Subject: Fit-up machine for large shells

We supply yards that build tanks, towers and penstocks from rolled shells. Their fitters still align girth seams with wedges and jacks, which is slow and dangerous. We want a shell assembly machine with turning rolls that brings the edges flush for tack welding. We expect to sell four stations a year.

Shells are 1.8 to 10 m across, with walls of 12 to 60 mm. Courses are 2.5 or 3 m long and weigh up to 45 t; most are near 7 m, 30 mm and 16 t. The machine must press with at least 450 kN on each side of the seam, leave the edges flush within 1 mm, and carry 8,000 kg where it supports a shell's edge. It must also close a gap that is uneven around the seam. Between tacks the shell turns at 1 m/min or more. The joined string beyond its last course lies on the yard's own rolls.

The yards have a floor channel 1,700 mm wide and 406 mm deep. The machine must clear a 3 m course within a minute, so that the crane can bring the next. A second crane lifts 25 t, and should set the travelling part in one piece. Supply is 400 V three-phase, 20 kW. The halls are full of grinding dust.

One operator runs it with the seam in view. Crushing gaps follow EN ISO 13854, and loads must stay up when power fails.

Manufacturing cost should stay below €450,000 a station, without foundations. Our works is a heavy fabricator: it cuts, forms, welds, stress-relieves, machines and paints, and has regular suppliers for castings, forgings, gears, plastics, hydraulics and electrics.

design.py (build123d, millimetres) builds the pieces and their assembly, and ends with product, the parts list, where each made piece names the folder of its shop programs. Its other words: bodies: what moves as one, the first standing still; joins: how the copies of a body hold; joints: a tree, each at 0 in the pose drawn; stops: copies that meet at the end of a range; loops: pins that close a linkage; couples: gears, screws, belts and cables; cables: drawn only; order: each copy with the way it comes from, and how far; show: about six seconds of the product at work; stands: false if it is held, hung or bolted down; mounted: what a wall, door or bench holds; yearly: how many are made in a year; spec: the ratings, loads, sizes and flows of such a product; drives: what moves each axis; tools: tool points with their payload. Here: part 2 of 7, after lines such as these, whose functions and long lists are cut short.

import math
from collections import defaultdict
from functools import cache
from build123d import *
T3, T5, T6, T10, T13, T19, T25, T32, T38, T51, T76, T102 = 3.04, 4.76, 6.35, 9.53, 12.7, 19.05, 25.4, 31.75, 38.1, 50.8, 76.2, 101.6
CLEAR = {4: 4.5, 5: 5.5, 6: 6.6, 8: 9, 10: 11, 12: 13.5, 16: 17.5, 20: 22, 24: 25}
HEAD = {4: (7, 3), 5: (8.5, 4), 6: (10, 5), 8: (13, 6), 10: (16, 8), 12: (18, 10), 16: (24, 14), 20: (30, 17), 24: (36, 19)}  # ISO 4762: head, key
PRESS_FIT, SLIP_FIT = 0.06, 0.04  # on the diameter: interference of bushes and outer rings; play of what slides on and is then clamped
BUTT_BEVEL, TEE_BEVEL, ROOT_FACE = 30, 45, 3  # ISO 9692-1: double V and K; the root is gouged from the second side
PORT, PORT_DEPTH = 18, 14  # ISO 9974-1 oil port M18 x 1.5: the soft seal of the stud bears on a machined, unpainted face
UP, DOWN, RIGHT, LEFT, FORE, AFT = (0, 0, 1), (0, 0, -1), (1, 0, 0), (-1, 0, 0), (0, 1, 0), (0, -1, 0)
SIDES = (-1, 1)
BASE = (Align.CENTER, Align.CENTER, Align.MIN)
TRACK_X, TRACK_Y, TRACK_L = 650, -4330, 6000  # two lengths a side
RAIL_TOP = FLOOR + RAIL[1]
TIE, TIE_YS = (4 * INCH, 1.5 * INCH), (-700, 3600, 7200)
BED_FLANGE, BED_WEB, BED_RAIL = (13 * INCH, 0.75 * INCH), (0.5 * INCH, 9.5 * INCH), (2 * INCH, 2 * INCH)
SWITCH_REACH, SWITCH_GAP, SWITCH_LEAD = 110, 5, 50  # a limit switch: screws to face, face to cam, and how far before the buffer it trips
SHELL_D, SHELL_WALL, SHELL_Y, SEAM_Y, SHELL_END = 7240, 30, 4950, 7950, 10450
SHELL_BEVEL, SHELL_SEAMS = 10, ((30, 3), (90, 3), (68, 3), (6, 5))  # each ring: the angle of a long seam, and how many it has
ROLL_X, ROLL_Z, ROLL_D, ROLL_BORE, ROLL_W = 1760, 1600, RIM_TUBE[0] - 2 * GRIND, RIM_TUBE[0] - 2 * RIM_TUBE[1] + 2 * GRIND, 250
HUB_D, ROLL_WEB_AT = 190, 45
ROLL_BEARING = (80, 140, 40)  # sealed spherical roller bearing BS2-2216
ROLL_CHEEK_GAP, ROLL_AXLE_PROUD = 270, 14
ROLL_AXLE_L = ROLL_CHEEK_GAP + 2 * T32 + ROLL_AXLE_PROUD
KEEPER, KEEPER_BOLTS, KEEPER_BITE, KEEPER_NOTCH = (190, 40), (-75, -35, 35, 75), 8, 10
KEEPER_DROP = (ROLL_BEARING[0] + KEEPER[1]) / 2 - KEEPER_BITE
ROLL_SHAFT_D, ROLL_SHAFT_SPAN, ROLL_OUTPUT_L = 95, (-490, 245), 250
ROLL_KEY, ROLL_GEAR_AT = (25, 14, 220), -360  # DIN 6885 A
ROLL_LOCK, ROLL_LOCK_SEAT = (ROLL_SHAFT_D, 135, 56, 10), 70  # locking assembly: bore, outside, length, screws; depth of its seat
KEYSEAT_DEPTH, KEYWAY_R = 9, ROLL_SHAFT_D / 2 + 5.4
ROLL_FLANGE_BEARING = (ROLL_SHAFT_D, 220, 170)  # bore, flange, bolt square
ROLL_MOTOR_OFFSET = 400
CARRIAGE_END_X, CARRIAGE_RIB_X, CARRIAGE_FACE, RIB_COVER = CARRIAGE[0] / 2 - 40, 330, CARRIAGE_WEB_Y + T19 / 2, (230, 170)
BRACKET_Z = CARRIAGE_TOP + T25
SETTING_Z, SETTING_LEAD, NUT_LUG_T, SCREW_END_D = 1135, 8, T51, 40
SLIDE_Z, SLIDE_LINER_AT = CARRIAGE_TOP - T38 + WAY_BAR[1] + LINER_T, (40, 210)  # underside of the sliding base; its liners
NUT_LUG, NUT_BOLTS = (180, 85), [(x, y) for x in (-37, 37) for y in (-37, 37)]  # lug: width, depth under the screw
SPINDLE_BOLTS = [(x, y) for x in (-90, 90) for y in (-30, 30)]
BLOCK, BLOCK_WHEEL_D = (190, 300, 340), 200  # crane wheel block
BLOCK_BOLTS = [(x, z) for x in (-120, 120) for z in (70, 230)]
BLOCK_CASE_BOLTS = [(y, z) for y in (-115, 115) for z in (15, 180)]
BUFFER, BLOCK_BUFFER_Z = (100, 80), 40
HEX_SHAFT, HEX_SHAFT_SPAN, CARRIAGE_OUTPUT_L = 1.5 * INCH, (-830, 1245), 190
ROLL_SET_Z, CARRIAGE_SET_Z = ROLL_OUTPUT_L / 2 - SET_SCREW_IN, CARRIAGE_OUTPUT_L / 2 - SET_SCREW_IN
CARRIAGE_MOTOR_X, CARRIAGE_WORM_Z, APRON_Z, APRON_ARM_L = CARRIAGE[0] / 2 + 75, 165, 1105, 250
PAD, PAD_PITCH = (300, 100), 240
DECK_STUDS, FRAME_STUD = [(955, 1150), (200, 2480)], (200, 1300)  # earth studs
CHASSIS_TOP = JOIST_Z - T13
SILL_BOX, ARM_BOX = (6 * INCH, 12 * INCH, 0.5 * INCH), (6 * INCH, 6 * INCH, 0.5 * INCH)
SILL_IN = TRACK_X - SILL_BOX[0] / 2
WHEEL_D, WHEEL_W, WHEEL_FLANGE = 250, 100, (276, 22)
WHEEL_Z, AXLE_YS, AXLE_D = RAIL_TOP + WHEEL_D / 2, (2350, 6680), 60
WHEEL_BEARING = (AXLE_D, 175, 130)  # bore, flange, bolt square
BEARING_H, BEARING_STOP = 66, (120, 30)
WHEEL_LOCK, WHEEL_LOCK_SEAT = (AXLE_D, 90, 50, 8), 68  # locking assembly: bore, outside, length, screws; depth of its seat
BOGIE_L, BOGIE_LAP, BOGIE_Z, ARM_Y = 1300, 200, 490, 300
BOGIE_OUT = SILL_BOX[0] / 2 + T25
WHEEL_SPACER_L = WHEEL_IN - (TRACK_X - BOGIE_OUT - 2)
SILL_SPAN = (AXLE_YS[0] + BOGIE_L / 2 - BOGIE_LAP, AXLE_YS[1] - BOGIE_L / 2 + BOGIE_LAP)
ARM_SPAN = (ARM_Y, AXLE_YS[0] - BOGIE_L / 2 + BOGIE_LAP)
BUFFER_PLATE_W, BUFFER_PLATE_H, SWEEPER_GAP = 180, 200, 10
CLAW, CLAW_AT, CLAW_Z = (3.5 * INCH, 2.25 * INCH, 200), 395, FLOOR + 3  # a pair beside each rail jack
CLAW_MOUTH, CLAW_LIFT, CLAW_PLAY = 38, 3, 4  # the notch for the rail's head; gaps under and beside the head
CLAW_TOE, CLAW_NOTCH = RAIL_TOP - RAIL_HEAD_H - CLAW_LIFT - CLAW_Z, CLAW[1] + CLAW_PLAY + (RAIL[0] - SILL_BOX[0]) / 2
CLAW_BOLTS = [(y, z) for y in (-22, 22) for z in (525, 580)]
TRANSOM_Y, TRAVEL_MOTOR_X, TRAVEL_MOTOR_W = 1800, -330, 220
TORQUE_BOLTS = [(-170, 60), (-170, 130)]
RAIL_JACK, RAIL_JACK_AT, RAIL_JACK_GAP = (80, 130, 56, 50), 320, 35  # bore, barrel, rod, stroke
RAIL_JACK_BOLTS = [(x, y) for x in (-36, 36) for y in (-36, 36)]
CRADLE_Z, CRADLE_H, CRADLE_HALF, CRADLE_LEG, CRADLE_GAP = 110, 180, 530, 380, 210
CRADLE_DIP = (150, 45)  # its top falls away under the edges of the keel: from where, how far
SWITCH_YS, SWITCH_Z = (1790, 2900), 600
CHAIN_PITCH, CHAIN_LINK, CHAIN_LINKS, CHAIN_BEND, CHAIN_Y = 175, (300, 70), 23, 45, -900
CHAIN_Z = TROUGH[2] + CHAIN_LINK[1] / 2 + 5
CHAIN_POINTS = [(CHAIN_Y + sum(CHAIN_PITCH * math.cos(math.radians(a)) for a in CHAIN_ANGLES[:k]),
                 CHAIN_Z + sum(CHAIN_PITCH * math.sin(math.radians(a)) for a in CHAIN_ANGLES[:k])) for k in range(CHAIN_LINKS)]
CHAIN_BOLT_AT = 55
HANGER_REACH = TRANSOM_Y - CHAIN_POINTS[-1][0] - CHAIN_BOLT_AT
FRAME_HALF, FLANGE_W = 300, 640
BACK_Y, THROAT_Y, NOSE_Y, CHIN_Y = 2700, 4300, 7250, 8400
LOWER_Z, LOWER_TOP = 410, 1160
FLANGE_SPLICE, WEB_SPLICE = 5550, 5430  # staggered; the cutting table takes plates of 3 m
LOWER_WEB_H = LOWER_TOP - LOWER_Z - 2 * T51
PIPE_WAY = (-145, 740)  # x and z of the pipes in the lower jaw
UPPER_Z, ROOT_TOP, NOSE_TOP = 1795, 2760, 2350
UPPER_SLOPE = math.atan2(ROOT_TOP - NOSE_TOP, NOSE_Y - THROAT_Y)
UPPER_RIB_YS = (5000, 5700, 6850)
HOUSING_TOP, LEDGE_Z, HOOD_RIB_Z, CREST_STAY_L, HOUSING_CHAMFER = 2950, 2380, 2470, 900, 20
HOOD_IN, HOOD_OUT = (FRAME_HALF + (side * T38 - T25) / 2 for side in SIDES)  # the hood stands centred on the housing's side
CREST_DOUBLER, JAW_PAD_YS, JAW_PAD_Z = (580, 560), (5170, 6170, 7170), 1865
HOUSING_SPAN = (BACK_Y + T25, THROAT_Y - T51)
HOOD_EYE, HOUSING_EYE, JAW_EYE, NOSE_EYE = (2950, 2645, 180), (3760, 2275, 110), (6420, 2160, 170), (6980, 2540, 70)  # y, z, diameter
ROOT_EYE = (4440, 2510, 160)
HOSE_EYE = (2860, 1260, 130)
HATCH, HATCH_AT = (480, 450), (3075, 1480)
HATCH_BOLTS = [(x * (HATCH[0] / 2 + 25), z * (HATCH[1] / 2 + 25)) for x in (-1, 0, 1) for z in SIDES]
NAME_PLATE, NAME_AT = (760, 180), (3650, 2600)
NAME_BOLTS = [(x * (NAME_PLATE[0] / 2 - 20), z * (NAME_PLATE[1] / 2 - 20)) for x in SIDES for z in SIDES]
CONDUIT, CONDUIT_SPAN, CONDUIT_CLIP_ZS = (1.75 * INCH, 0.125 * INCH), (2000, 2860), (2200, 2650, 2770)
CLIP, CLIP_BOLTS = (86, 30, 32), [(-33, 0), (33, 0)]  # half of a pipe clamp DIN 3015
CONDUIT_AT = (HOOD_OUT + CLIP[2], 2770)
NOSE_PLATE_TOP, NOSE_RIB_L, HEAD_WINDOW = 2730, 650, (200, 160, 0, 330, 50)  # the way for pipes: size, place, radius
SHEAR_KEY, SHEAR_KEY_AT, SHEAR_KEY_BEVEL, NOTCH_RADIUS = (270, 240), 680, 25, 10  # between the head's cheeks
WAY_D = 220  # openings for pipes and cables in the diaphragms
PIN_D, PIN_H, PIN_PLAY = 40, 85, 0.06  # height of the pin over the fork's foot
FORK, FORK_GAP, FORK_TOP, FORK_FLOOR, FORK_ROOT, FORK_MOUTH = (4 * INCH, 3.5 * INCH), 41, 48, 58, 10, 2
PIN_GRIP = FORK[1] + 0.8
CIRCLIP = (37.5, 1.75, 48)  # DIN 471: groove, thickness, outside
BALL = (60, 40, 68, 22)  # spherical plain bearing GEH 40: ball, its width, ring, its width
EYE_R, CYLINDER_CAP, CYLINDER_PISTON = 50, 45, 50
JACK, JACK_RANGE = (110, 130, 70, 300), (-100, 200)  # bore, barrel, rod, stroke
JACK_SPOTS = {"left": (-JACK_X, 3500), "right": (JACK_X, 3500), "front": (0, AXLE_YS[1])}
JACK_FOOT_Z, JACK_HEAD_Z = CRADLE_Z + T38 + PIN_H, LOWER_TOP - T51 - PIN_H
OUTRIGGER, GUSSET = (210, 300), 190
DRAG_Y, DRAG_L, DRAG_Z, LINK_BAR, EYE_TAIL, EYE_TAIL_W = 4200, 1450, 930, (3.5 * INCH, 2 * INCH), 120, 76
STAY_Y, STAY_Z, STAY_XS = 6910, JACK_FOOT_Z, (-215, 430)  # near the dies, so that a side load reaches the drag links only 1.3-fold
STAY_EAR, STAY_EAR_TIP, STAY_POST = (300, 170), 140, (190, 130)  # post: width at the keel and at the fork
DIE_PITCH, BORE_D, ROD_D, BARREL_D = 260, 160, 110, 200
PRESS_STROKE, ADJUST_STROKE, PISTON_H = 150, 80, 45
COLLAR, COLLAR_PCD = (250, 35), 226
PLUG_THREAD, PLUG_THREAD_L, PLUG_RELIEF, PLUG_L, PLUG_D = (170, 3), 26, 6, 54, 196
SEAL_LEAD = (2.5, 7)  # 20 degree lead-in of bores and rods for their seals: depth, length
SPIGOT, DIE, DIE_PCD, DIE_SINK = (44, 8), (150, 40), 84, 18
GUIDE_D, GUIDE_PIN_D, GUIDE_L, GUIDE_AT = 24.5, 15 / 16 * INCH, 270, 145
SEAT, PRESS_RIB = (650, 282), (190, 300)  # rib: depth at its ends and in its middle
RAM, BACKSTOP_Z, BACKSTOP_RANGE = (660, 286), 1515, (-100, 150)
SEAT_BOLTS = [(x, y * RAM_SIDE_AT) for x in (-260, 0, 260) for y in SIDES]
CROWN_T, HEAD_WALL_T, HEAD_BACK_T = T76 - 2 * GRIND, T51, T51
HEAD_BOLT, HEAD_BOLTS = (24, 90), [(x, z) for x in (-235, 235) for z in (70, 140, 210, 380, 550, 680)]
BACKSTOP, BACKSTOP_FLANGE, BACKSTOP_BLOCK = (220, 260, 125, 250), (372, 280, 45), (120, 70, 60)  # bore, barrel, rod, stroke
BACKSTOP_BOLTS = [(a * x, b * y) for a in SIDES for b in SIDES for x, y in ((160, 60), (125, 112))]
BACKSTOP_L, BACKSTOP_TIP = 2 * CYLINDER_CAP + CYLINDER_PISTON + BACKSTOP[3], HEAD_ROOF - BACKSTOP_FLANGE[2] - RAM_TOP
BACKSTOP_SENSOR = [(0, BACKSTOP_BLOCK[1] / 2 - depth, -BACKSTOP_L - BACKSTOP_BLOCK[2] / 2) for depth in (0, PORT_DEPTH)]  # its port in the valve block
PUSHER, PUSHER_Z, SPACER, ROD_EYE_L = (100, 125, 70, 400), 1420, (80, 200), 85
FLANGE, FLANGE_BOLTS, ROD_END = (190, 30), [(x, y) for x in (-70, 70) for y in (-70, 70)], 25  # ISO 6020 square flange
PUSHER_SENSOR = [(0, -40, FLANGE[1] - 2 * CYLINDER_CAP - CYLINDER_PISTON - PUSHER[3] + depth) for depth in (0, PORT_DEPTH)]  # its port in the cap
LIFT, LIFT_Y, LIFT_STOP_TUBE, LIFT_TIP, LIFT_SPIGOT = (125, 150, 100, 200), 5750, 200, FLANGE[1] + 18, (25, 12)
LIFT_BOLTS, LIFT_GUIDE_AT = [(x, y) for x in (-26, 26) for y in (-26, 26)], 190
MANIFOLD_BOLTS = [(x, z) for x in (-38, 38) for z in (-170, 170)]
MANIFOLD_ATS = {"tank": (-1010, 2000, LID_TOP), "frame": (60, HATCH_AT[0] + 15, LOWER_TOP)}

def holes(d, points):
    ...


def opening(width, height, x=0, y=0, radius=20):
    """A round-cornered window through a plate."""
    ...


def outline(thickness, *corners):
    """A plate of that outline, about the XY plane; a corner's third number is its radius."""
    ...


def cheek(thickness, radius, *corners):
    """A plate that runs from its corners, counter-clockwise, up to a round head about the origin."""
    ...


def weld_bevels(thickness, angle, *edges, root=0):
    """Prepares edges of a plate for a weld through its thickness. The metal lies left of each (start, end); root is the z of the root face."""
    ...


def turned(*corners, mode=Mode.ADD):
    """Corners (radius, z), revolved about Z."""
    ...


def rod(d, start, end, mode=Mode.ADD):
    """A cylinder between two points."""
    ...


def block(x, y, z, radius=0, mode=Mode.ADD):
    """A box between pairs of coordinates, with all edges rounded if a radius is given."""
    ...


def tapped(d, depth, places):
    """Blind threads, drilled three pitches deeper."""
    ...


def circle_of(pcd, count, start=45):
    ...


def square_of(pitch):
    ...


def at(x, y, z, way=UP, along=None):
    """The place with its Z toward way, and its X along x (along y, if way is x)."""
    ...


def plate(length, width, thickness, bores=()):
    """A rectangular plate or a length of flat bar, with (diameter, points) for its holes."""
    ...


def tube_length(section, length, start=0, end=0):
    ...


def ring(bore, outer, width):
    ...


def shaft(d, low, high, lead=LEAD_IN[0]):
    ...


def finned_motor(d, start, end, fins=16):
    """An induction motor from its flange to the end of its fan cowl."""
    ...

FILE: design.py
def idler_cheek(radius, toe, heel, base):
    foot = base - ROLL_Z
    with BuildPart() as part:
        cheek(T32, radius, (-heel, foot), (toe, foot), (toe, foot + 25))
        Hole(ROLL_BEARING[0] / 2)
        holes(8, [(x, -KEEPER_DROP) for x in KEEPER_BOLTS])
    return part.part


def make_short_cheek():
    return idler_cheek(155, 485, 195, SLIDE_Z + T25)


def make_long_cheek():
    return idler_cheek(205, 525, 215, BRACKET_Z)


def make_drive_cheek():
    foot = BRACKET_Z - ROLL_Z
    with BuildPart() as part:
        cheek(T32, 175, (-195, foot), (485, foot), (485, foot + 25))
        Hole(ROLL_LOCK[1] / 2 + 5)
        holes(20, square_of(ROLL_FLANGE_BEARING[2]))
    return part.part


def make_cheek_tie():
    return plate(ROLL_CHEEK_GAP, 100, T19)


def make_torque_post():
    """Takes the torque of the roller's gearmotor."""
    return plate(170, ROLL_Z + 50 - BRACKET_Z, T25, [(CLEAR[20], [(x, (ROLL_Z - BRACKET_Z - 50) / 2) for x in (-45, 45)])])


def make_roller_rim():
    """A forged roller doesn't fit the lathe; this one is welded from machined hollow bar, and its tread then ground true to the hub."""
    return ring(ROLL_BORE, ROLL_D, ROLL_W)


def make_roller_web():
    with BuildPart() as part:
        Cylinder(ROLL_BORE / 2 - 0.2, T19)
        Hole(HUB_D / 2 + 0.2)
        holes(30, [(0, 145)])
    return part.part


def roller_hub(seat_d, depth):
    """A seat with a shoulder at each end."""
    seat, half, outer = seat_d / 2, ROLL_W / 2, HUB_D / 2
    shoulder = half - depth
    with BuildPart() as part:
        turned((seat + 1, -half), (outer - 1, -half), (outer, 1 - half), (outer, half - 1), (outer - 1, half), (seat + 1, half), (seat, half - 1),
               (seat, shoulder), (seat - 6, shoulder), (seat - 6, -shoulder), (seat, -shoulder), (seat, 1 - half))
    return part.part


def make_idler_hub():
    return roller_hub(ROLL_BEARING[1] - PRESS_FIT, ROLL_BEARING[2])


def make_drive_hub():
    return roller_hub(ROLL_LOCK[1], ROLL_LOCK_SEAT)


def make_roller_axle():
    """Its top end stands proud of the cheek, and is notched for the keeper."""
    radius = ROLL_BEARING[0] / 2 - 0.01
    low = ROLL_AXLE_PROUD - ROLL_AXLE_L
    with BuildPart() as part:
        turned((0, low), (radius - 2, low), (radius, low + 2), (radius, ROLL_AXLE_PROUD - 1), (radius - 1, ROLL_AXLE_PROUD), (0, ROLL_AXLE_PROUD))
        block((-radius, radius), (-radius, KEEPER_BITE - ROLL_BEARING[0] / 2), (0, KEEPER_NOTCH), mode=Mode.SUBTRACT)
    return part.part


def make_roller_spacer():
    return ring(ROLL_BEARING[0] + 0.3, 96, (ROLL_CHEEK_GAP - ROLL_W) / 2 - 0.2)


def make_keeper():
    with BuildPart() as part:
        with BuildSketch():
            RectangleRounded(*KEEPER, 5)
        extrude(amount=T10 / 2, both=True)
        holes(CLEAR[8], [(x, 0) for x in KEEPER_BOLTS])
    return part.part


def make_roller_bearing_outer():
    _, outer, width = ROLL_BEARING
    with BuildPart() as part:
        turned((56, -width / 2), (outer / 2, -width / 2), (outer / 2, width / 2), (56, width / 2), (56, 16), (61, 16), (63, 0), (61, -16), (56, -16))
    return part.part


def make_roller_bearing_inner():
    """The inner ring with its two rows of rollers."""
    bore, _, width = ROLL_BEARING
    with BuildPart() as part:
        turned((bore / 2, -width / 2), (55.8, -width / 2), (55.8, -15.9), (60.95, -15.9), (62.95, 0), (60.95, 15.9), (55.8, 15.9), (55.8, width / 2),
               (bore / 2, width / 2))
    return part.part


def make_roller_shaft():
    width, _, length = ROLL_KEY
    with BuildPart() as part:
        shaft(ROLL_SHAFT_D, *ROLL_SHAFT_SPAN)
        with BuildSketch(Plane.YZ.offset(ROLL_SHAFT_D / 2)):
            with Locations((0, ROLL_GEAR_AT)):
                SlotOverall(length, width, rotation=90)
        extrude(amount=-KEYSEAT_DEPTH, mode=Mode.SUBTRACT)
    return part.part


def make_roller_key():
    width, height, length = ROLL_KEY
    with BuildPart() as part:
        with BuildSketch():
            SlotOverall(length - 0.2, width - 0.04)
        extrude(amount=height)
    return part.part


def bearing_housing(bore, flange, pitch, bolt):
    """A four-bolt flange housing with the outer ring and the lip seals of its spherical roller bearing."""
    seal, race = bore / 2 + 10, bore / 2 + 23
    with BuildPart() as part:
        with BuildSketch():
            RectangleRounded(flange, flange, 22)
        extrude(amount=22)
        turned((0, 0), (race + 16, 0), (race + 14, BEARING_H - 20), (race + 6, BEARING_H - 14), (0, BEARING_H - 14))
        turned((0, 0), (seal, 0), (seal, 12), (race - 2, 12), (race, 29), (race - 2, 46), (seal, 46), (seal, BEARING_H), (0, BEARING_H),
               mode=Mode.SUBTRACT)
        holes(CLEAR[bolt], square_of(pitch))
    return part.part


def bearing_insert(bore):
    """The inner ring with its rollers. It slides on the shaft, and its slit collar clamps it there."""
    seat, seal, race, collar = (bore + SLIP_FIT) / 2, bore / 2 + 9.9, bore / 2 + 22.95, BEARING_H - 13
    with BuildPart() as part:
        turned((seat + 1, 2), (seal, 2), (seal, 12.1), (race - 2, 12.1), (race, 29), (race - 2, 45.9), (seal, 45.9), (seal, collar), (seal + 6, collar),
               (seal + 6, BEARING_H), (seat + 1, BEARING_H), (seat, BEARING_H - 1), (seat, 3))
        block((0, race), (-1.5, 1.5), (collar, BEARING_H), mode=Mode.SUBTRACT)
        rod(6, (seal, -2, collar + 6.5), (seal, 2, collar + 6.5))
        rod(10, (seal, 14, collar + 6.5), (seal, 28, collar + 6.5))
    return part.part


def make_shaft_bearing_housing():
    return bearing_housing(*ROLL_FLANGE_BEARING, 20)


def make_shaft_bearing_insert():
    return bearing_insert(ROLL_SHAFT_D)


def hollow_shaft(bore, outer, length):
    """The output of a gearbox, with the hub of its last wheel."""
    turned((bore / 2, -length / 2), (outer / 2 - 0.05, -length / 2), (outer / 2 - 0.05, -29.9), (outer / 2 + 14.9, -29.9), (outer / 2 + 14.9, 29.9),
           (outer / 2 - 0.05, 29.9), (outer / 2 - 0.05, length / 2), (bore / 2, length / 2))


def room_for_shaft(outer):
    Hole(outer / 2)
    Cylinder(outer / 2 + 15, 60, mode=Mode.SUBTRACT)


def make_roll_gearmotor():
    """Parallel-shaft gearbox on the roller's shaft, with its brake motor toward +Z."""
    with BuildPart() as part:
        with BuildSketch():
            with Locations((ROLL_MOTOR_OFFSET / 2 + 25, 0)):
                SlotCenterToCenter(ROLL_MOTOR_OFFSET + 50, 400)
        extrude(amount=100, both=True)
        fillet(part.edges().filter_by(Plane.XY), 15)
        rod(330, (ROLL_MOTOR_OFFSET + 40, 0, 100), (ROLL_MOTOR_OFFSET + 40, 0, 130))
        for x, y in [(ROLL_MOTOR_OFFSET + 40 + a, b) for a, b in circle_of(290, 6, 0)]:
            rod(24, (x, y, 130), (x, y, 142))
        for x, y in [(x, side * 165) for x in (0, 130, 260) for side in SIDES]:
            rod(24, (x, y, 100), (x, y, 112))
        finned_motor(240, (ROLL_MOTOR_OFFSET, 0, 130), (ROLL_MOTOR_OFFSET, 0, 480))
        block((ROLL_MOTOR_OFFSET + 95, ROLL_MOTOR_OFFSET + 170), (-55, 55), (180, 300), 8)
        room_for_shaft(130)
        for x in (-45, 45):
            rod(20, (ROLL_MOTOR_OFFSET + x, 0, -100), (ROLL_MOTOR_OFFSET + x, 0, -65), Mode.SUBTRACT)
    return part.part


def make_roll_gear_output():
    """Keyed to the shaft, and held along it by a set screw."""
    with BuildPart() as part:
        hollow_shaft(ROLL_SHAFT_D + 0.03, 130, ROLL_OUTPUT_L)
        block((0, KEYWAY_R), (-ROLL_KEY[0] / 2, ROLL_KEY[0] / 2), (-ROLL_OUTPUT_L / 2, ROLL_OUTPUT_L / 2), mode=Mode.SUBTRACT)
        rod(10, (-65, 0, ROLL_SET_Z), (0, 0, ROLL_SET_Z), Mode.SUBTRACT)
    return part.part


def make_wheel_block():
    """Its axle lies along X, and its end plate toward -Y."""
    width, length, height = BLOCK
    with BuildPart() as part:
        block((-width / 2, width / 2), (-length / 2, length / 2), (-70, height - 70), 10)
        block((-145, 145), (-length / 2 - T13, -length / 2 + 8), (20, height - 70))
        for y, z in BLOCK_CASE_BOLTS:
            rod(30, (-width / 2 - 14, y, z), (width / 2 + 14, y, z))
        block((-52, 52), (-125, 125), (-80, 135), mode=Mode.SUBTRACT)
        holes(70, [at(0, 0, 0, RIGHT)])
        rod(12, (0, length / 2 - 25, BLOCK_BUFFER_Z), (0, length / 2, BLOCK_BUFFER_Z), Mode.SUBTRACT)
        holes(CLEAR[16], [at(x, 0, z, FORE) for x, z in BLOCK_BOLTS])
    return part.part


def make_block_wheel(play):
    """Double-flanged, with a hexagon bore for the drive shaft. The wide one takes up the error of the gauge."""
    tread, half = BLOCK_WHEEL_D / 2, BED_RAIL[0] / 2 + play
    with BuildPart() as part:
        turned((0, -95), (34.95, -95), (34.95, -51.8), (50, -51.8), (50, -45), (tread + 15, -45), (tread + 15, -half - 3), (tread, -half),
               (tread, half), (tread + 15, half + 3), (tread + 15, 45), (50, 45), (50, 51.8), (34.95, 51.8), (34.95, 95), (0, 95))
        with BuildSketch():
            RegularPolygon(HEX_SHAFT / 2 + 0.05, 6, major_radius=False)
        extrude(amount=95, both=True, mode=Mode.SUBTRACT)
    return part.part


def make_hex_shaft():
    with BuildPart() as part:
        with BuildSketch(Plane.XY.offset(HEX_SHAFT_SPAN[0])):
            RegularPolygon(HEX_SHAFT / 2, 6, major_radius=False)
        extrude(amount=HEX_SHAFT_SPAN[1] - HEX_SHAFT_SPAN[0])
    return part.part


def make_carriage_gearmotor():
    """Helical-worm gearbox about Z, with its brake motor and encoder above the shaft, toward -X."""
    with BuildPart() as part:
        block((-115, BLOCK[1] / 2 + T19), (-100, 250), (-68, 68), 12)
        finned_motor(200, (-115, CARRIAGE_WORM_Z, 0), (-400, CARRIAGE_WORM_Z, 0))
        rod(70, (-390, CARRIAGE_WORM_Z, 0), (-420, CARRIAGE_WORM_Z, 0))
        block((-280, -180), (245, 300), (-45, 45), 6)
        room_for_shaft(70)
        for z in (-45, 45):
            rod(12, (BLOCK[1] / 2 + T19 - 22, CARRIAGE_WORM_Z, z), (BLOCK[1] / 2 + T19, CARRIAGE_WORM_Z, z), Mode.SUBTRACT)
    return part.part


def make_carriage_gear_output():
    """A set screw in its outer end holds the hexagon shaft."""
    with BuildPart() as part:
        hollow_shaft(20, 70, CARRIAGE_OUTPUT_L)
        with BuildSketch():
            RegularPolygon(HEX_SHAFT / 2 + 0.03, 6, major_radius=False)
        extrude(amount=CARRIAGE_OUTPUT_L / 2, both=True, mode=Mode.SUBTRACT)
        for z in (-CARRIAGE_SET_Z, CARRIAGE_SET_Z):
            rod(8, (0, 35, z), (0, 0, z), Mode.SUBTRACT)
    return part.part


def make_setting_gearbox():
    """Worm gearbox and thrust bearings of the lead screw, with its motor toward -X, and its encoder and geared limit switch toward +X."""
    with BuildPart() as part:
        block((-110, 110), (-110, 110), (0, 20))
        block((-68, 68), (-68, 100), (10, 170), 14)
        block((-66, 66), (60, 200), (45, 195), 14)
        finned_motor(165, (-66, 130, 120), (-360, 130, 120), 12)
        block((60, 170), (85, 175), (75, 165), 6)
        turned((0, 0), (25, 0), (25, 60), (40, 60), (40, 100), (0, 100), mode=Mode.SUBTRACT)
        holes(CLEAR[16], SPINDLE_BOLTS)
    return part.part


def make_lead_screw():
    length, end = 2 * CARRIAGE_END_X, SCREW_END_D / 2 - 0.05
    with BuildPart() as part:
        turned((0, -length - 45), (end - 1, -length - 45), (end, -length - 44), (end, -length), (24.95, -length), (24.95, 60.1), (39.9, 60.1),
               (39.9, 99.9), (0, 99.9))
    return part.part


def make_screw_bearing():
    """Carries the far end of the lead screw."""
    with BuildPart() as part:
        Box(220, 100, 20, align=BASE)
        Cylinder(40, 30, align=BASE)
        Hole(SCREW_END_D / 2)
        holes(CLEAR[16], SPINDLE_BOLTS)
    return part.part


def make_lead_nut():
    with BuildPart() as part:
        turned((25, -60), (37.5, -60), (37.5, 0), (64, 0), (64, 18), (25, 18))
        holes(CLEAR[10], NUT_BOLTS)
    return part.part


def shell_course(length, seams):
    """Two rings of rolled plates, with weld bevels at their edges; the long seams are ground flush outside."""
    outer, inner, middle, bevel = SHELL_D / 2, SHELL_D / 2 - SHELL_WALL, length / 2, SHELL_BEVEL
    with BuildPart() as part:
        turned((inner + bevel, 0), (outer - bevel, 0), (outer, bevel), (outer, middle - bevel), (outer - bevel, middle), (outer, middle + bevel),
               (outer, length - bevel), (outer - bevel, length),
               (inner + bevel, length), (inner, length - bevel), (inner, middle + bevel), (inner + bevel, middle), (inner, middle - bevel),
               (inner, bevel))
        for k, (angle, count) in enumerate(seams):
            with BuildSketch(Plane.XY.offset(k * middle)):
                with PolarLocations(inner, count, -angle):
                    RegularPolygon(1.2 * bevel, 4)
            extrude(amount=middle, mode=Mode.SUBTRACT)
    return part.part


def make_new_shell():
    return shell_course(SEAM_Y - SHELL_Y, SHELL_SEAMS[:2])


def make_joined_shell():
    return shell_course(SHELL_END - SEAM_Y, SHELL_SEAMS[2:])


# ================================================================ chassis
def make_sill():
    return tube_length(SILL_BOX, SILL_SPAN[1] - SILL_SPAN[0])


def make_platform_arm():
    return tube_length(ARM_BOX, ARM_SPAN[1] - ARM_SPAN[0])


def make_transom():
    return tube_length(ARM_BOX, 2 * (TRACK_X - BOGIE_OUT))


def make_bogie_cheek():
    """About the wheel's axle. The small holes take a limit switch at the rear, the fours a claw at the front."""
    half, low, high = BOGIE_L / 2, BOGIE_Z - WHEEL_Z, CHASSIS_TOP - WHEEL_Z
    with BuildPart() as part:
        outline(T25, (-half, low, 15), (half, low, 15), (half, high), (-half, high))
        Hole(WHEEL_LOCK[1] / 2 + 5)
        holes(16, square_of(WHEEL_BEARING[2]))
        holes(5, [(y - AXLE_YS[0] + step, SWITCH_Z - WHEEL_Z) for y in SWITCH_YS for step in (-15, 15)])
        holes(CLEAR[20], [(side * CLAW_AT + y, z - WHEEL_Z) for side in SIDES for y, z in CLAW_BOLTS])
    return part.part


def make_rear_bogie_top():
    return plate(SILL_BOX[0], BOGIE_L - 2 * BOGIE_LAP, T25)


def make_front_bogie_top():
    with BuildPart() as part:
        block((-SILL_BOX[0] / 2, SILL_BOX[0] / 2), (BOGIE_LAP - BOGIE_L / 2, BOGIE_L / 2), (-T25 / 2, T25 / 2))
        holes(CLEAR[12], [(x, side * RAIL_JACK_AT + y) for side in SIDES for x, y in RAIL_JACK_BOLTS])
        holes(40, [(0, side * RAIL_JACK_AT) for side in SIDES])
    return part.part


def make_buffer_plate():
    """Its lower edge sweeps the rail. It is narrower than the bogie, and so passes beside the switch cams."""
    return plate(BUFFER_PLATE_W, BUFFER_PLATE_H, T38, [(12, [(0, 0)])])


def make_rail_claw():
    """A rail jack draws the toes of two up under the rail's head, with 50 kN each. The four clamps hold 136 kN along the track at a friction of 0.15."""
    width, depth, _ = CLAW
    with BuildPart() as part:
        Box(*CLAW, align=BASE)
        block((-width / 2, width / 2), (depth / 2 - CLAW_NOTCH, depth / 2), (CLAW_TOE, CLAW_TOE + CLAW_MOUTH), mode=Mode.SUBTRACT)
        tapped(20, 40, [at(x, -depth / 2, z - CLAW_Z, AFT) for x, z in CLAW_BOLTS])
    return part.part


def make_bearing_stop():
    """A flange bearing bears upward on it, so that its screws carry no wheel load."""
    return plate(*BEARING_STOP, T19)


def make_buffer():
    with BuildPart() as part:
        turned((0, -22), (6, -22), (6, 0), (BUFFER[0] / 2, 0), (BUFFER[0] / 2, 10), (BUFFER[0] / 2 - 10, BUFFER[1]), (0, BUFFER[1]))
    return part.part


def make_platform_pad():
    return plate(*PAD, T13, [(CLEAR[12], [(side * PAD_PITCH / 2, 0) for side in SIDES])])


def cradle(half):
    """Hangs between the sills and passes under the lower jaw."""
    floor, knee = CRADLE_Z + CRADLE_H, BOGIE_Z + 70
    right = [(CRADLE_HALF, CRADLE_Z, 30), (CRADLE_HALF, knee - 70), (half, knee), (half, CHASSIS_TOP - 30), (CRADLE_LEG + 60, CHASSIS_TOP - 30),
             (CRADLE_LEG, knee), (CRADLE_LEG, floor - CRADLE_DIP[1], 40), (CRADLE_LEG - 90, floor - CRADLE_DIP[1]), (CRADLE_DIP[0], floor)]
    with BuildPart() as part:
        outline(T25, *right, *[(-x, *rest) for x, *rest in right[::-1]])
    return part.part


def make_rear_cradle():
    return cradle(SILL_IN)


def make_front_cradle():
    return cradle(SILL_IN - T25)


def make_cradle_floor():
    return plate(2 * CRADLE_HALF - 40, CRADLE_GAP, T38)


def make_drag_post():
    """Takes the thrust of a drag link into the sill."""
    top = DRAG_Z + 70 - CHASSIS_TOP
    with BuildPart() as part:
        outline(T76, (0, -250), (GUSSET, -120), (GUSSET, top, 15), (0, top, 15))
    return part.part


def make_gusset():
    with BuildPart() as part:
        outline(T19, (15, 0), (GUSSET, 0), (GUSSET, 20), (20, GUSSET), (0, GUSSET), (0, 15))
    return part.part

def make_torque_arm():
    start, top = TRANSOM_Y + ARM_BOX[0] / 2 - AXLE_YS[0], CHASSIS_TOP - 25 - WHEEL_Z
    with BuildPart() as part:
        outline(T19, (start, top - 100), (-200, 25), (-135, 25, 15), (-135, top - 50, 15), (start, top))
        holes(CLEAR[16], TORQUE_BOLTS)
    return part.part


def make_wheel():
    """The flange is at the top end; a locking assembly goes in from the other."""
    bore, seat, tread, rim = AXLE_D / 2 + 0.25, WHEEL_LOCK[1] / 2, WHEEL_D / 2, WHEEL_FLANGE[0] / 2
    with BuildPart() as part:
        turned((seat + 1, 0), (tread - 2, 0), (tread, 2), (tread, WHEEL_W - WHEEL_FLANGE[1]), (rim, WHEEL_W - WHEEL_FLANGE[1] + 4),
               (rim, WHEEL_W - 2), (rim - 2, WHEEL_W), (bore + 1, WHEEL_W), (bore, WHEEL_W - 1), (bore, WHEEL_LOCK_SEAT), (seat, WHEEL_LOCK_SEAT),
               (seat, 1))
    return part.part


def make_wheel_spacer():
    """Between a wheel and its inner bearing: it sets the gauge."""
    return ring(AXLE_D + 0.3, 78, WHEEL_SPACER_L)


def make_drive_axle():
    with BuildPart() as part:
        shaft(AXLE_D, -TRACK_X - BOGIE_OUT - BEARING_H, TRACK_X + BOGIE_OUT + BEARING_H)
    return part.part


def make_stub_axle():
    with BuildPart() as part:
        shaft(AXLE_D, -BOGIE_OUT - BEARING_H, BOGIE_OUT + BEARING_H)
    return part.part


def make_wheel_bearing_housing():
    return bearing_housing(*WHEEL_BEARING, 16)


def make_wheel_bearing_insert():
    return bearing_insert(AXLE_D)


def make_travel_gearmotor():
    """Bevel gearbox about Z, with its brake motor and encoder toward -X."""
    half = TRAVEL_MOTOR_W / 2
    with BuildPart() as part:
        block((-230, 125), (-140, 160), (-half, half), 18)
        finned_motor(190, (-230, -25, 0), (-700, -25, 0))
        rod(70, (-690, -25, 0), (-750, -25, 0))
        block((-420, -300), (-70, 20), (75, 140), 6)
        room_for_shaft(95)
        for x, y in TORQUE_BOLTS:
            rod(16, (x, y, half - 30), (x, y, half), Mode.SUBTRACT)
    return part.part


def make_travel_gear_output():
    """The axle slides through it; the shrink disc then clamps the slit end of the hollow shaft."""
    grip, end = (AXLE_D + SLIP_FIT) / 2, TRAVEL_MOTOR_W / 2 + 5
    with BuildPart() as part:
        hollow_shaft(AXLE_D + SLIP_FIT, 95, 2 * end)
        turned((grip, end), (70, end), (70, end + 27), (grip, end + 27))
        block((0, 70), (-1, 1), (end, end + 27), mode=Mode.SUBTRACT)
        with Locations((0, 0, end + 27)), PolarLocations(55, 8, 22.5):
            Cylinder(HEAD[8][0] / 2, 8, align=BASE)
    return part.part


def make_limit_switch():
    """An inductive switch, that looks along -Y."""
    with BuildPart() as part:
        block((-22, 22), (-20, 20), (0, 8))
        block((-20, 20), (-SWITCH_REACH, -12), (0, 36), 3)
        holes(CLEAR[5], [(-15, 0), (15, 0)])
    return part.part


def make_chain_link():
    """From its hole at the origin to its pin, one pitch along Y."""
    half, height = CHAIN_LINK[0] / 2, CHAIN_LINK[1]
    with BuildPart() as part:
        for outer, y, span in ((half, 0, (0, 100)), (half - 9, CHAIN_PITCH, (75, CHAIN_PITCH))):
            rod(height, (outer - 8, y, 0), (outer, y, 0))
            block((outer - 8, outer), span, (-height / 2, height / 2))
        block((half - 12, half - 4), (75, 100), (-height / 2, height / 2))
        rod(20, (half - 12, CHAIN_PITCH, 0), (half, CHAIN_PITCH, 0))
        rod(20.3, (half - 8, 0, 0), (half, 0, 0), Mode.SUBTRACT)
        for z in (-height / 2, height / 2 - 7):
            block((0, half - 12), (75, 100), (z, z + 7))
        mirror(about=Plane.YZ)
        for x in (-half, half - 8):
            rod(8, (x, CHAIN_BOLT_AT, -18), (x + 8, CHAIN_BOLT_AT, -18), Mode.SUBTRACT)
            rod(8, (x, CHAIN_BOLT_AT, 18), (x + 8, CHAIN_BOLT_AT, 18), Mode.SUBTRACT)
    return part.part


def make_chain_anchor():
    reach, top = TIE_YS[0] - TIE[0] / 2 - CHAIN_Y + CHAIN_BOLT_AT, TIE[1] - CHAIN_Z
    with BuildPart() as part:
        outline(T6, (-25, -32, 10), (reach, -32), (reach, top), (reach + 80, top), (reach + 80, 10), (25, 32), (-25, 32, 10))
        holes(CLEAR[8], [(0, side * 18) for side in SIDES])
    return part.part


def make_chain_hanger():
    drop = CHASSIS_TOP - ARM_BOX[1] - CHAIN_POINTS[-1][1]
    with BuildPart() as part:
        outline(T6, (-25, -30), (25, -30), (25, 60), (HANGER_REACH + 50, drop), (HANGER_REACH - 50, drop), (-25, 60))
        holes(CLEAR[8], [(0, side * 18) for side in SIDES])
    return part.part


# ================================================================ hydraulic cylinders that are bought
def cylinder_barrel(size, low, stop_tube=0):
    """A barrel from z = low, with its rod end upward; a stop tube lengthens the rod's guide. Gives the z of its top."""
    bore, outer, rod_d, _ = size
    top = low + barrel_length(size) + stop_tube
    rod(outer, (0, 0, low), (0, 0, top))
    rod(bore, (0, 0, low + CYLINDER_CAP), (0, 0, top - CYLINDER_CAP - stop_tube), Mode.SUBTRACT)
    rod(rod_d + 0.1, (0, 0, low + CYLINDER_CAP), (0, 0, top), Mode.SUBTRACT)
    return top


def barrel_length(size):
    return 2 * CYLINDER_CAP + CYLINDER_PISTON + size[3]


def cylinder_rod(size, low, end):
    """A piston from z = low, and its rod up to z = end."""
    bore, _, rod_d, _ = size
    turned((0, low), (bore / 2 - 0.05, low), (bore / 2 - 0.05, low + CYLINDER_PISTON), (rod_d / 2, low + CYLINDER_PISTON), (rod_d / 2, end), (0, end))


def spherical_eye(way):
    """An eye about Y at the origin, with its neck toward way along Z."""
    rod(2 * EYE_R, (0, -12.5, 0), (0, 12.5, 0))
    block((-32, 32), (-12.5, 12.5), sorted((0, 70 * way)))
    Sphere(BALL[0] / 2 + 0.03, mode=Mode.SUBTRACT)


def make_jack_barrel():
    """With its hose-burst valves and stroke sensor toward +X."""
    with BuildPart() as part:
        top = cylinder_barrel(JACK, 65)
        spherical_eye(1)
        block((55, 95), (-30, 30), (top - 130, top - 10), 4)
    return part.part


def make_jack_rod():
    with BuildPart() as part:
        cylinder_rod(JACK, JACK_FOOT_Z + 65 + CYLINDER_CAP - JACK_RANGE[0] - JACK_HEAD_Z, -65)
        spherical_eye(-1)
    return part.part


@cache
def make_ball():
    with BuildPart() as part:
        Sphere(BALL[0] / 2)
        Box(BALL[0] + 2, BALL[0] + 2, BALL[1], mode=Mode.INTERSECT)
        Hole(PIN_D / 2)
    return part.part


def make_ball_ring():
    with BuildPart() as part:
        Cylinder(BALL[2] / 2, BALL[3])
        Sphere(BALL[0] / 2 + 0.03, mode=Mode.SUBTRACT)
    return part.part


def make_rail_jack_barrel():
    """Single-acting with a return spring; it hangs by its cap at z = 0, where the oil comes in."""
    with BuildPart() as part:
        cylinder_barrel(RAIL_JACK, 0)
        rod(24, (0, 0, -T25), (0, 0, 0))
        for x, y in RAIL_JACK_BOLTS:
            rod(12, (x, y, 0), (x, y, 24), Mode.SUBTRACT)
    return part.part


def make_rail_jack_rod():
    with BuildPart() as part:
        cylinder_rod(RAIL_JACK, CYLINDER_CAP, CHASSIS_TOP - T25 - RAIL_TOP - RAIL_JACK_GAP)
    return part.part


def flanged_barrel(size, stop_tube=0, sensor=None):
    """It hangs from its front flange, which stands on z = 0; its ports are in the cap."""
    low = FLANGE[1] - barrel_length(size) - stop_tube
    with BuildPart() as part:
        Box(FLANGE[0], FLANGE[0], FLANGE[1], align=BASE)
        Hole(size[0] / 2)
        holes(CLEAR[16], FLANGE_BOLTS)
        cylinder_barrel(size, low, stop_tube)
        for x in (-30, 30):
            rod(24, (x, 0, low - 20), (x, 0, low))
        if sensor:
            rod(PORT, *sensor, Mode.SUBTRACT)
    return part.part


def make_pusher_barrel():
    return flanged_barrel(PUSHER, sensor=PUSHER_SENSOR)


def make_lift_barrel():
    return flanged_barrel(LIFT, LIFT_STOP_TUBE)


def make_pusher_rod():
    end = FLANGE[1] + ROD_END
    with BuildPart() as part:
        cylinder_rod(PUSHER, FLANGE[1] - barrel_length(PUSHER) + CYLINDER_CAP, end)
        rod(24, (0, 0, end - 40), (0, 0, end), Mode.SUBTRACT)
    return part.part


def make_lift_rod():
    """Thick enough for the drag of a shell that is pushed over the roller at full stroke."""
    with BuildPart() as part:
        cylinder_rod(LIFT, FLANGE[1] - barrel_length(LIFT) - LIFT_STOP_TUBE + CYLINDER_CAP, LIFT_TIP)
        rod(LIFT_SPIGOT[0] - 2 * SLIP_FIT, (0, 0, LIFT_TIP), (0, 0, LIFT_TIP + LIFT_SPIGOT[1]))
        for x, y in LIFT_BOLTS:
            rod(16, (x, y, LIFT_TIP - 35), (x, y, LIFT_TIP), Mode.SUBTRACT)
    return part.part


def make_rod_eye():
    """Its shoulder bears on the spacer rod."""
    with BuildPart() as part:
        turned((0, -ROD_EYE_L - 35), (12, -ROD_EYE_L - 35), (12, -ROD_EYE_L), (35, -ROD_EYE_L), (35, -60), (0, -60))
        spherical_eye(-1)
    return part.part


def make_backstop_barrel():
    """Its front flange lies under z = 0, and the rod comes out upward. The flange's back bears on the roof, so that no screw carries the thrust."""
    length, width, height = BACKSTOP_BLOCK
    with BuildPart() as part:
        with BuildSketch():
            RectangleRounded(*BACKSTOP_FLANGE[:2], 20)
            Circle(BACKSTOP[0] / 2 + 1, mode=Mode.SUBTRACT)
        extrude(amount=-BACKSTOP_FLANGE[2])
        holes(20, BACKSTOP_BOLTS)
        cylinder_barrel(BACKSTOP, -BACKSTOP_L)
        block((-length / 2, length / 2), (-width / 2, width / 2), (-BACKSTOP_L - height, 10 - BACKSTOP_L), 4)
        rod(PORT, *BACKSTOP_SENSOR, Mode.SUBTRACT)
    return part.part


def make_backstop_rod():
    with BuildPart() as part:
        cylinder_rod(BACKSTOP, CYLINDER_CAP - BACKSTOP_L - BACKSTOP_RANGE[0], BACKSTOP_TIP)
        for x, y in circle_of(DIE_PCD, 4):
            rod(16, (x, y, BACKSTOP_TIP - 35), (x, y, BACKSTOP_TIP), Mode.SUBTRACT)
    return part.part


# ================================================================ forks and guide links
def make_fork():
    """Milled and bored in one piece, and welded on by its thick foot. The pin lies along Y, and goes in from +Y."""
    half = FORK_GAP / 2
    with BuildPart() as part:
        block((-FORK[0] / 2, FORK[0] / 2), (-FORK[1] / 2, FORK[1] / 2), (-PIN_H, FORK_TOP))
        with BuildSketch(Plane.YZ) as gap:
            Polygon((-half, -FORK_FLOOR), (half, -FORK_FLOOR), (half, FORK_TOP - FORK_MOUTH), (half + FORK_MOUTH, FORK_TOP),
                    (-half - FORK_MOUTH, FORK_TOP), (-half, FORK_TOP - FORK_MOUTH), align=None)
            fillet(gap.vertices().group_by(Axis.Y)[0], FORK_ROOT)
        extrude(amount=FORK[0], both=True, mode=Mode.SUBTRACT)
        with Locations(at(0, FORK[1] / 2, 0, FORE)):
            CounterSinkHole(PIN_D / 2, PIN_D / 2 + 1, counter_sink_angle=90)
    return part.part


def make_fork_pin():
    """Its head bears at z = 0; the groove takes a circlip DIN 471."""
    radius, head, groove, end = (PIN_D - PIN_PLAY) / 2, PIN_D / 2 + 5, CIRCLIP[0] / 2, PIN_GRIP + CIRCLIP[1] + 0.1
    with BuildPart() as part:
        turned((0, -6), (head - 1, -6), (head, -5), (head, 0), (radius - 0.5, 0), (radius - 0.5, 2.5), (radius, 2.5), (radius, PIN_GRIP),
               (groove, PIN_GRIP), (groove, end), (radius, end), (radius, PIN_GRIP + 6), (radius - 1, PIN_GRIP + 7), (0, PIN_GRIP + 7))
    return part.part


def make_circlip():
    groove, thickness, outer = CIRCLIP
    with BuildPart() as part:
        Cylinder(outer / 2, thickness, align=BASE)
        Hole(groove / 2)
        block((-4, 4), (0, outer), (0, thickness), mode=Mode.SUBTRACT)
    return part.part


def make_link_eye():
    with BuildPart() as part:
        cheek(T25, EYE_R, (-EYE_TAIL_W / 2, -EYE_TAIL), (EYE_TAIL_W / 2, -EYE_TAIL))
        Hole((BALL[2] - PRESS_FIT) / 2)
    return part.part


def make_drag_link():
    """It buckles at 950 kN; 100 kN sideways at the dies load it with 134."""
    return plate(*LINK_BAR, DRAG_L - 2 * EYE_TAIL)


def make_side_stay():
    return plate(*LINK_BAR, STAY_XS[1] - STAY_XS[0] - 2 * EYE_TAIL)


# ================================================================ C-frame; plates that lie along it have the machine's y as their X
def spliced_plate(length, across, thickness, rear):
    """The rear or the front length of a flange or web of the lower jaw, with a double V at the splice."""
    low, high = across
    block((0, length), across, (-thickness / 2, thickness / 2))
    weld_bevels(thickness, BUTT_BEVEL, ((length, low), (length, high)) if rear else ((0, high), (0, low)))


def flange_plate(length, rear):
    spliced_plate(length, (-FLANGE_W / 2, FLANGE_W / 2), T51, rear)


def make_rear_keel():
    with BuildPart() as part:
        flange_plate(FLANGE_SPLICE - BACK_Y, True)
    return part.part


def make_front_keel():
    """The front jack passes through one window; the other is a hand hole under the tilt lift's ports."""
    with BuildPart() as part:
        flange_plate(CHIN_Y - FLANGE_SPLICE, False)
        opening(300, 240, JACK_SPOTS["front"][1] - FLANGE_SPLICE + 20, radius=60)
        opening(300, 180, LIFT_Y - FLANGE_SPLICE + 50, radius=80)
    return part.part


def make_rear_table():
    """The lower jaw's top flange, and the floor of the housing. The throat plate pulls across its thickness: plate of quality Z35."""
    x, y, _ = MANIFOLD_ATS["frame"]
    with BuildPart() as part:
        flange_plate(FLANGE_SPLICE - BACK_Y, True)
        opening(320, 200, y - BACK_Y, 150, radius=50)
        tapped(8, 18, [at(y + along - BACK_Y, -x - across, T51 / 2) for across, along in MANIFOLD_BOLTS])
    return part.part


def make_front_table():
    lift, seam = LIFT_Y - FLANGE_SPLICE, SEAM_Y - FLANGE_SPLICE
    with BuildPart() as part:
        flange_plate(CHIN_Y - FLANGE_SPLICE, False)
        holes(BARREL_D + 6, [(seam + side * DIE_PITCH / 2, 0) for side in SIDES])
        holes(25, [(seam + side * (DIE_PITCH / 2 + GUIDE_AT), 0) for side in SIDES])
        tapped(12, 24, [at(seam + x, y, T51 / 2) for x, y in SEAT_BOLTS])
        holes(LIFT[1] + 3, [(lift, 0)])
        holes(16, [(lift + x, y) for x, y in FLANGE_BOLTS])
        holes(GUIDE_D, [(lift + LIFT_GUIDE_AT, 0)])
        holes(80, [(seam + side * DIE_PITCH / 2, 215) for side in SIDES])
    return part.part


def make_rear_lower_web():
    """Its top edge is welded through, since the housing's side pulls on it."""
    length = WEB_SPLICE - BACK_Y
    with BuildPart() as part:
        spliced_plate(length, (0, LOWER_WEB_H), T32, True)
        weld_bevels(T32, TEE_BEVEL, ((length, LOWER_WEB_H), (0, LOWER_WEB_H)))
    return part.part


def make_front_lower_web():
    """Hand holes reach the front jack's pin and the presses' ports."""
    with BuildPart() as part:
        spliced_plate(CHIN_Y - WEB_SPLICE, (0, LOWER_WEB_H), T32, False)
        holes(110, [(JACK_SPOTS["front"][1] - WEB_SPLICE, JACK_HEAD_Z - LOWER_Z - T51)])
        opening(420, 220, SEAM_Y - WEB_SPLICE, 340, radius=100)
    return part.part


def diaphragm(width, height, thickness, way=None, welded_through=()):
    """Its corners are sniped for the seams, and pipes pass through it."""
    x, snipe = width / 2, 25
    edges = {"right": ((x, 0), (x, height)), "top": ((x, height), (-x, height)), "left": ((-x, height), (-x, 0))}
    with BuildPart() as part:
        outline(thickness, (snipe - x, 0), (x - snipe, 0), (x, snipe), (x, height - snipe), (x - snipe, height), (snipe - x, height),
                (-x, height - snipe), (-x, snipe))
        opening(*(way or (width - 130, WAY_D, 0, min(height / 2, 300), 80)))
        weld_bevels(thickness, TEE_BEVEL, *[edges[name] for name in welded_through])
    return part.part


def make_lower_diaphragm():
    return diaphragm(2 * (FRAME_HALF - T32), LOWER_WEB_H, T19)


def make_heavy_diaphragm():
    """Welded through to the table and both webs, it carries the throat plate or the housing's back on into the lower jaw."""
    return diaphragm(2 * (FRAME_HALF - T32), LOWER_WEB_H, T51, (150, 80, PIPE_WAY[0], PIPE_WAY[1] - LOWER_Z - T51, 30), ("left", "top", "right"))


def make_press_rib():
    """Hangs under the table beside a barrel, and takes the press's force to the webs."""
    half, (end, middle) = FRAME_HALF - T32, PRESS_RIB
    with BuildPart() as part:
        outline(T25, (-half, -25), (-half, -end), (-130, -middle), (130, -middle), (half, -end), (half, -25), (half - 25, 0), (25 - half, 0))
    return part.part


def upper_web_height(y):
    return ROOT_TOP - (y - THROAT_Y) * math.tan(UPPER_SLOPE) - T38 / math.cos(UPPER_SLOPE) - UPPER_Z - T38


def make_root_diaphragm():
    return diaphragm(2 * (FRAME_HALF - T25), upper_web_height(UPPER_RIB_YS[0] + T19 / 2), T19)


def make_middle_diaphragm():
    return diaphragm(2 * (FRAME_HALF - T25), upper_web_height(UPPER_RIB_YS[1] + T19 / 2), T19)


def make_nose_diaphragm():
    return diaphragm(2 * (FRAME_HALF - T25), upper_web_height(UPPER_RIB_YS[2] + T19 / 2), T19)


def make_housing_diaphragm():
    """Takes the pull of the jaw's sole from the throat plate."""
    return diaphragm(2 * (FRAME_HALF - T25), HOUSING_SPAN[1] - HOUSING_SPAN[0], T38, welded_through=("top",))


def make_hood_diaphragm():
    """Ties the hood's sides, clear of the seam under them."""
    return diaphragm(2 * HOOD_IN, HOUSING_SPAN[1] - HOUSING_SPAN[0], T38, welded_through=("top",))


def make_crest_stay():
    """Backs the throat plate where the jaw's crest thrusts on it."""
    return plate(2 * HOOD_IN, CREST_STAY_L, T38)


def make_throat_plate():
    """Its foot is welded through, at 77 MPa under both presses. The jaw's sole pulls across its thickness: plate of quality Z35."""
    with BuildPart() as part:
        Box(FLANGE_W, HOUSING_TOP - T38 - LOWER_TOP, T51, align=(Align.CENTER, Align.MIN, Align.CENTER))
        weld_bevels(T51, TEE_BEVEL, ((-FLANGE_W / 2, 0), (FLANGE_W / 2, 0)))
        holes(PUSHER[1] + 3, [(0, PUSHER_Z - LOWER_TOP)])
        holes(16, [(x, PUSHER_Z - LOWER_TOP + z) for x, z in FLANGE_BOLTS])
        opening(380, WAY_D, 0, UPPER_Z + T38 + 300 - LOWER_TOP, radius=80)
    return part.part


def housing_side():
    """The shear panel of the knee, welded through to table, throat plate and hood: 53 MPa in the hood's seam under both presses."""
    length, height = HOUSING_SPAN[1] - HOUSING_SPAN[0], LEDGE_Z - LOWER_TOP
    block((0, length), (0, height), (-T25 / 2, T25 / 2))
    weld_bevels(T25, TEE_BEVEL, ((0, 0), (length, 0)), ((length, 0), (length, height)))
    weld_bevels(T25, BUTT_BEVEL, ((length, height), (0, height)))
    holes(HOUSING_EYE[2], [(HOUSING_EYE[0] - HOUSING_SPAN[0], HOUSING_EYE[1] - LOWER_TOP)])


def clip_threads(heights, foot):
    holes(6, [(CONDUIT_AT[1] + y - HOUSING_SPAN[0], z - foot) for z in heights for y, _ in CLIP_BOLTS])


def make_left_housing_side():
    with BuildPart() as part:
        housing_side()
        holes(HOSE_EYE[2], [(HOSE_EYE[0] - HOUSING_SPAN[0], HOSE_EYE[1] - LOWER_TOP)])
    return part.part


def make_right_housing_side():
    y, z = HATCH_AT[0] - HOUSING_SPAN[0], HATCH_AT[1] - LOWER_TOP
    with BuildPart() as part:
        housing_side()
        opening(*HATCH, y, z, radius=60)
        holes(8, [(y + a, z + b) for a, b in HATCH_BOLTS])
        clip_threads(CONDUIT_CLIP_ZS[:1], LOWER_TOP)
    return part.part


def make_hood_side():
    """The heavy top course of the housing, with its lifting eye. A double V joins it to the side below, a K to the throat plate."""
    length, height = HOUSING_SPAN[1] - HOUSING_SPAN[0], HOUSING_TOP - T38 - LEDGE_Z
    with BuildPart() as part:
        block((0, length), (0, height), (-T38 / 2, T38 / 2))
        weld_bevels(T38, BUTT_BEVEL, ((0, 0), (length, 0)))
        weld_bevels(T38, TEE_BEVEL, ((length, 0), (length, height)))
        holes(HOOD_EYE[2], [(HOOD_EYE[0] - HOUSING_SPAN[0], HOOD_EYE[1] - LEDGE_Z)])
        holes(6, [(NAME_AT[0] - HOUSING_SPAN[0] + y, NAME_AT[1] - LEDGE_Z + z) for y, z in NAME_BOLTS])
        clip_threads(CONDUIT_CLIP_ZS[1:], LEDGE_Z)
    return part.part


def make_housing_back():
    with BuildPart() as part:
        Box(2 * HOOD_OUT, HOUSING_TOP - T38 - LOWER_TOP, T25, align=(Align.CENTER, Align.MIN, Align.CENTER))
        chamfer(part.edges().filter_by(Axis.Y).group_by(Axis.Z)[-1], HOUSING_CHAMFER)
        holes(10, [(FRAME_STUD[0], FRAME_STUD[1] - LOWER_TOP)])
    return part.part


def make_housing_roof():
    with BuildPart() as part:
        Box(2 * (HOOD_OUT - T13), THROAT_Y - BACK_Y - 30, T38)
        chamfer(part.edges().group_by(Axis.Z)[-1], HOUSING_CHAMFER)
    return part.part


def make_hatch():
    with BuildPart() as part:
        with BuildSketch():
            RectangleRounded(HATCH[0] + 90, HATCH[1] + 90, 20)
        extrude(amount=T5 / 2, both=True)
        holes(CLEAR[8], HATCH_BOLTS)
    return part.part


def make_name_plate():
    with BuildPart() as part:
        with BuildSketch():
            RectangleRounded(*NAME_PLATE, 15)
        extrude(amount=T3 / 2, both=True)
        holes(CLEAR[6], NAME_BOLTS)
    return part.part


def make_conduit():
    return ring(CONDUIT[0] - 2 * CONDUIT[1], CONDUIT[0], CONDUIT_SPAN[1] - CONDUIT_SPAN[0])


def make_conduit_clip():
    """One half of a pipe clamp, about the pipe's axis Y."""
    length, width, height = CLIP
    with BuildPart() as part:
        block((-length / 2, length / 2), (-width / 2, width / 2), (0.5, height))
        rod(CONDUIT[0], (0, -width / 2, 0), (0, width / 2, 0), Mode.SUBTRACT)
        holes(CLEAR[6], CLIP_BOLTS)
    return part.part


def make_clip_pad():
    """Brings the lowest pipe clamp out to the hood's face."""
    return plate(*CLIP[:2], HOOD_OUT - FRAME_HALF, [(CLEAR[6], CLIP_BOLTS)])


def make_conduit_bush():
    """A rubber sleeve over the conduit's end at z = 0."""
    bore, grip = CONDUIT[0] / 2 - CONDUIT[1] - 0.5, CONDUIT[0] / 2 - 0.5
    with BuildPart() as part:
        turned((bore, 0), (grip, 0), (grip, -15), (grip + 3.5, -15), (grip + 3.5, 2), (grip + 1.5, 4), (bore + 2, 4), (bore, 2))
    return part.part


def jaw_flange(length, root):
    """Welded through to the throat plate and the nose plate."""
    x, y = length / 2, FLANGE_W / 2
    with BuildPart() as part:
        Box(length, FLANGE_W, T38)
        weld_bevels(T38, TEE_BEVEL, ((x, -y), (x, y)), ((-x, y), (-x, -y)), root=root)
    return part.part


def make_jaw_sole():
    return jaw_flange(NOSE_Y - THROAT_Y, 0)


def make_jaw_crest():
    """The compression flange closes the box, and is welded from above."""
    return jaw_flange((NOSE_Y - THROAT_Y) / math.cos(UPPER_SLOPE) - ROOT_FACE * math.tan(UPPER_SLOPE), (ROOT_FACE - T38) / 2)


def make_crest_doubler():
    return plate(*CREST_DOUBLER, T19)


def make_jaw_web():
    length = NOSE_Y - THROAT_Y
    with BuildPart() as part:
        outline(T25, (0, 0), (length, 0), (length, upper_web_height(NOSE_Y)), (0, upper_web_height(THROAT_Y)))
        weld_bevels(T25, TEE_BEVEL, ((0, upper_web_height(THROAT_Y)), (0, 0)))
        for y, z, d in (ROOT_EYE, JAW_EYE):
            holes(d, [(y - THROAT_Y, z - UPPER_Z - T38)])
    return part.part


def make_nose_plate():
    with BuildPart() as part:
        outline(T76, (-FLANGE_W / 2, -20), (FLANGE_W / 2, -20), (FLANGE_W / 2, NOSE_PLATE_TOP - UPPER_Z, 20),
                (-FLANGE_W / 2, NOSE_PLATE_TOP - UPPER_Z, 20))
        opening(*HEAD_WINDOW)
        tapped(HEAD_BOLT[0], 46, [at(x, z, -T76 / 2, DOWN) for x, z in HEAD_BOLTS])
    return part.part


def make_nose_rib():
    rise = NOSE_RIB_L * math.tan(UPPER_SLOPE)
    with BuildPart() as part:
        outline(T25, (0, 0), (0, NOSE_PLATE_TOP - NOSE_TOP - 30), (-120, NOSE_PLATE_TOP - NOSE_TOP - 30), (-NOSE_RIB_L, rise + 20),
                (-NOSE_RIB_L, rise))
        holes(NOSE_EYE[2], [(NOSE_EYE[0] - NOSE_Y, NOSE_EYE[1] - NOSE_TOP)])
    return part.part


def make_shear_key():
    """The head bears up against its ground lower edge. The groove weld all round it has 23000 mm2 of throat: 44 MPa under both presses."""
    with BuildPart() as part:
        Box(*SHEAR_KEY, HEAD_BACK_T, align=(Align.CENTER, Align.MIN, Align.CENTER))
        chamfer(part.edges().group_by(Axis.Z)[-1], SHEAR_KEY_BEVEL)
    return part.part


def make_outrigger():
    return plate(*OUTRIGGER, T51)


def make_stay_ear():
    """Carries the front cradle's floor on, under the side stay's fork. It tapers, so that the stay clears it when the nose is down."""
    x, y = (size / 2 for size in STAY_EAR)
    with BuildPart() as part:
        outline(T38, (-x, -y), (x, -y), (x, y), (x - STAY_EAR_TIP, y))
    return part.part


def make_stay_post():
    """Hangs under the keel, and takes the side stay's other fork."""
    top, foot, height = STAY_POST[0] / 2, STAY_POST[1] / 2, LOWER_Z - STAY_Z - PIN_H
    with BuildPart() as part:
        outline(T102, (-foot, -height), (foot, -height), (top, 0), (-top, 0))
    return part.part


# ================================================================ presses
def press_barrel(stroke):
    """Its collar stands on z = 0 and carries the load; a plug screws into each end."""
    top = COLLAR[1]
    low, bore, thread = top - 2 * PLUG_L - PISTON_H - stroke, BORE_D / 2, PLUG_THREAD[0] / 2
    mouth = [(thread + 1, 0), (thread, 1), (thread, PLUG_THREAD_L), (thread + 1, PLUG_THREAD_L), (thread + 1, PLUG_THREAD_L + PLUG_RELIEF),
             (bore + SEAL_LEAD[0], PLUG_THREAD_L + PLUG_RELIEF), (bore, PLUG_THREAD_L + PLUG_RELIEF + SEAL_LEAD[1])]
    outer = BARREL_D / 2 - 0.03
    with BuildPart() as part:
        turned((outer - 1, low), (outer, low + 1), (outer, 0), (COLLAR[0] / 2, 0), (COLLAR[0] / 2, top - 1), (COLLAR[0] / 2 - 1, top),
               *[(r, top - depth) for r, depth in mouth], *[(r, low + depth) for r, depth in mouth[::-1]])
        holes(CLEAR[10], circle_of(COLLAR_PCD, 4))
    return part.part


def make_press_barrel():
    return press_barrel(PRESS_STROKE)


def make_adjuster_barrel():
    return press_barrel(ADJUST_STROKE)
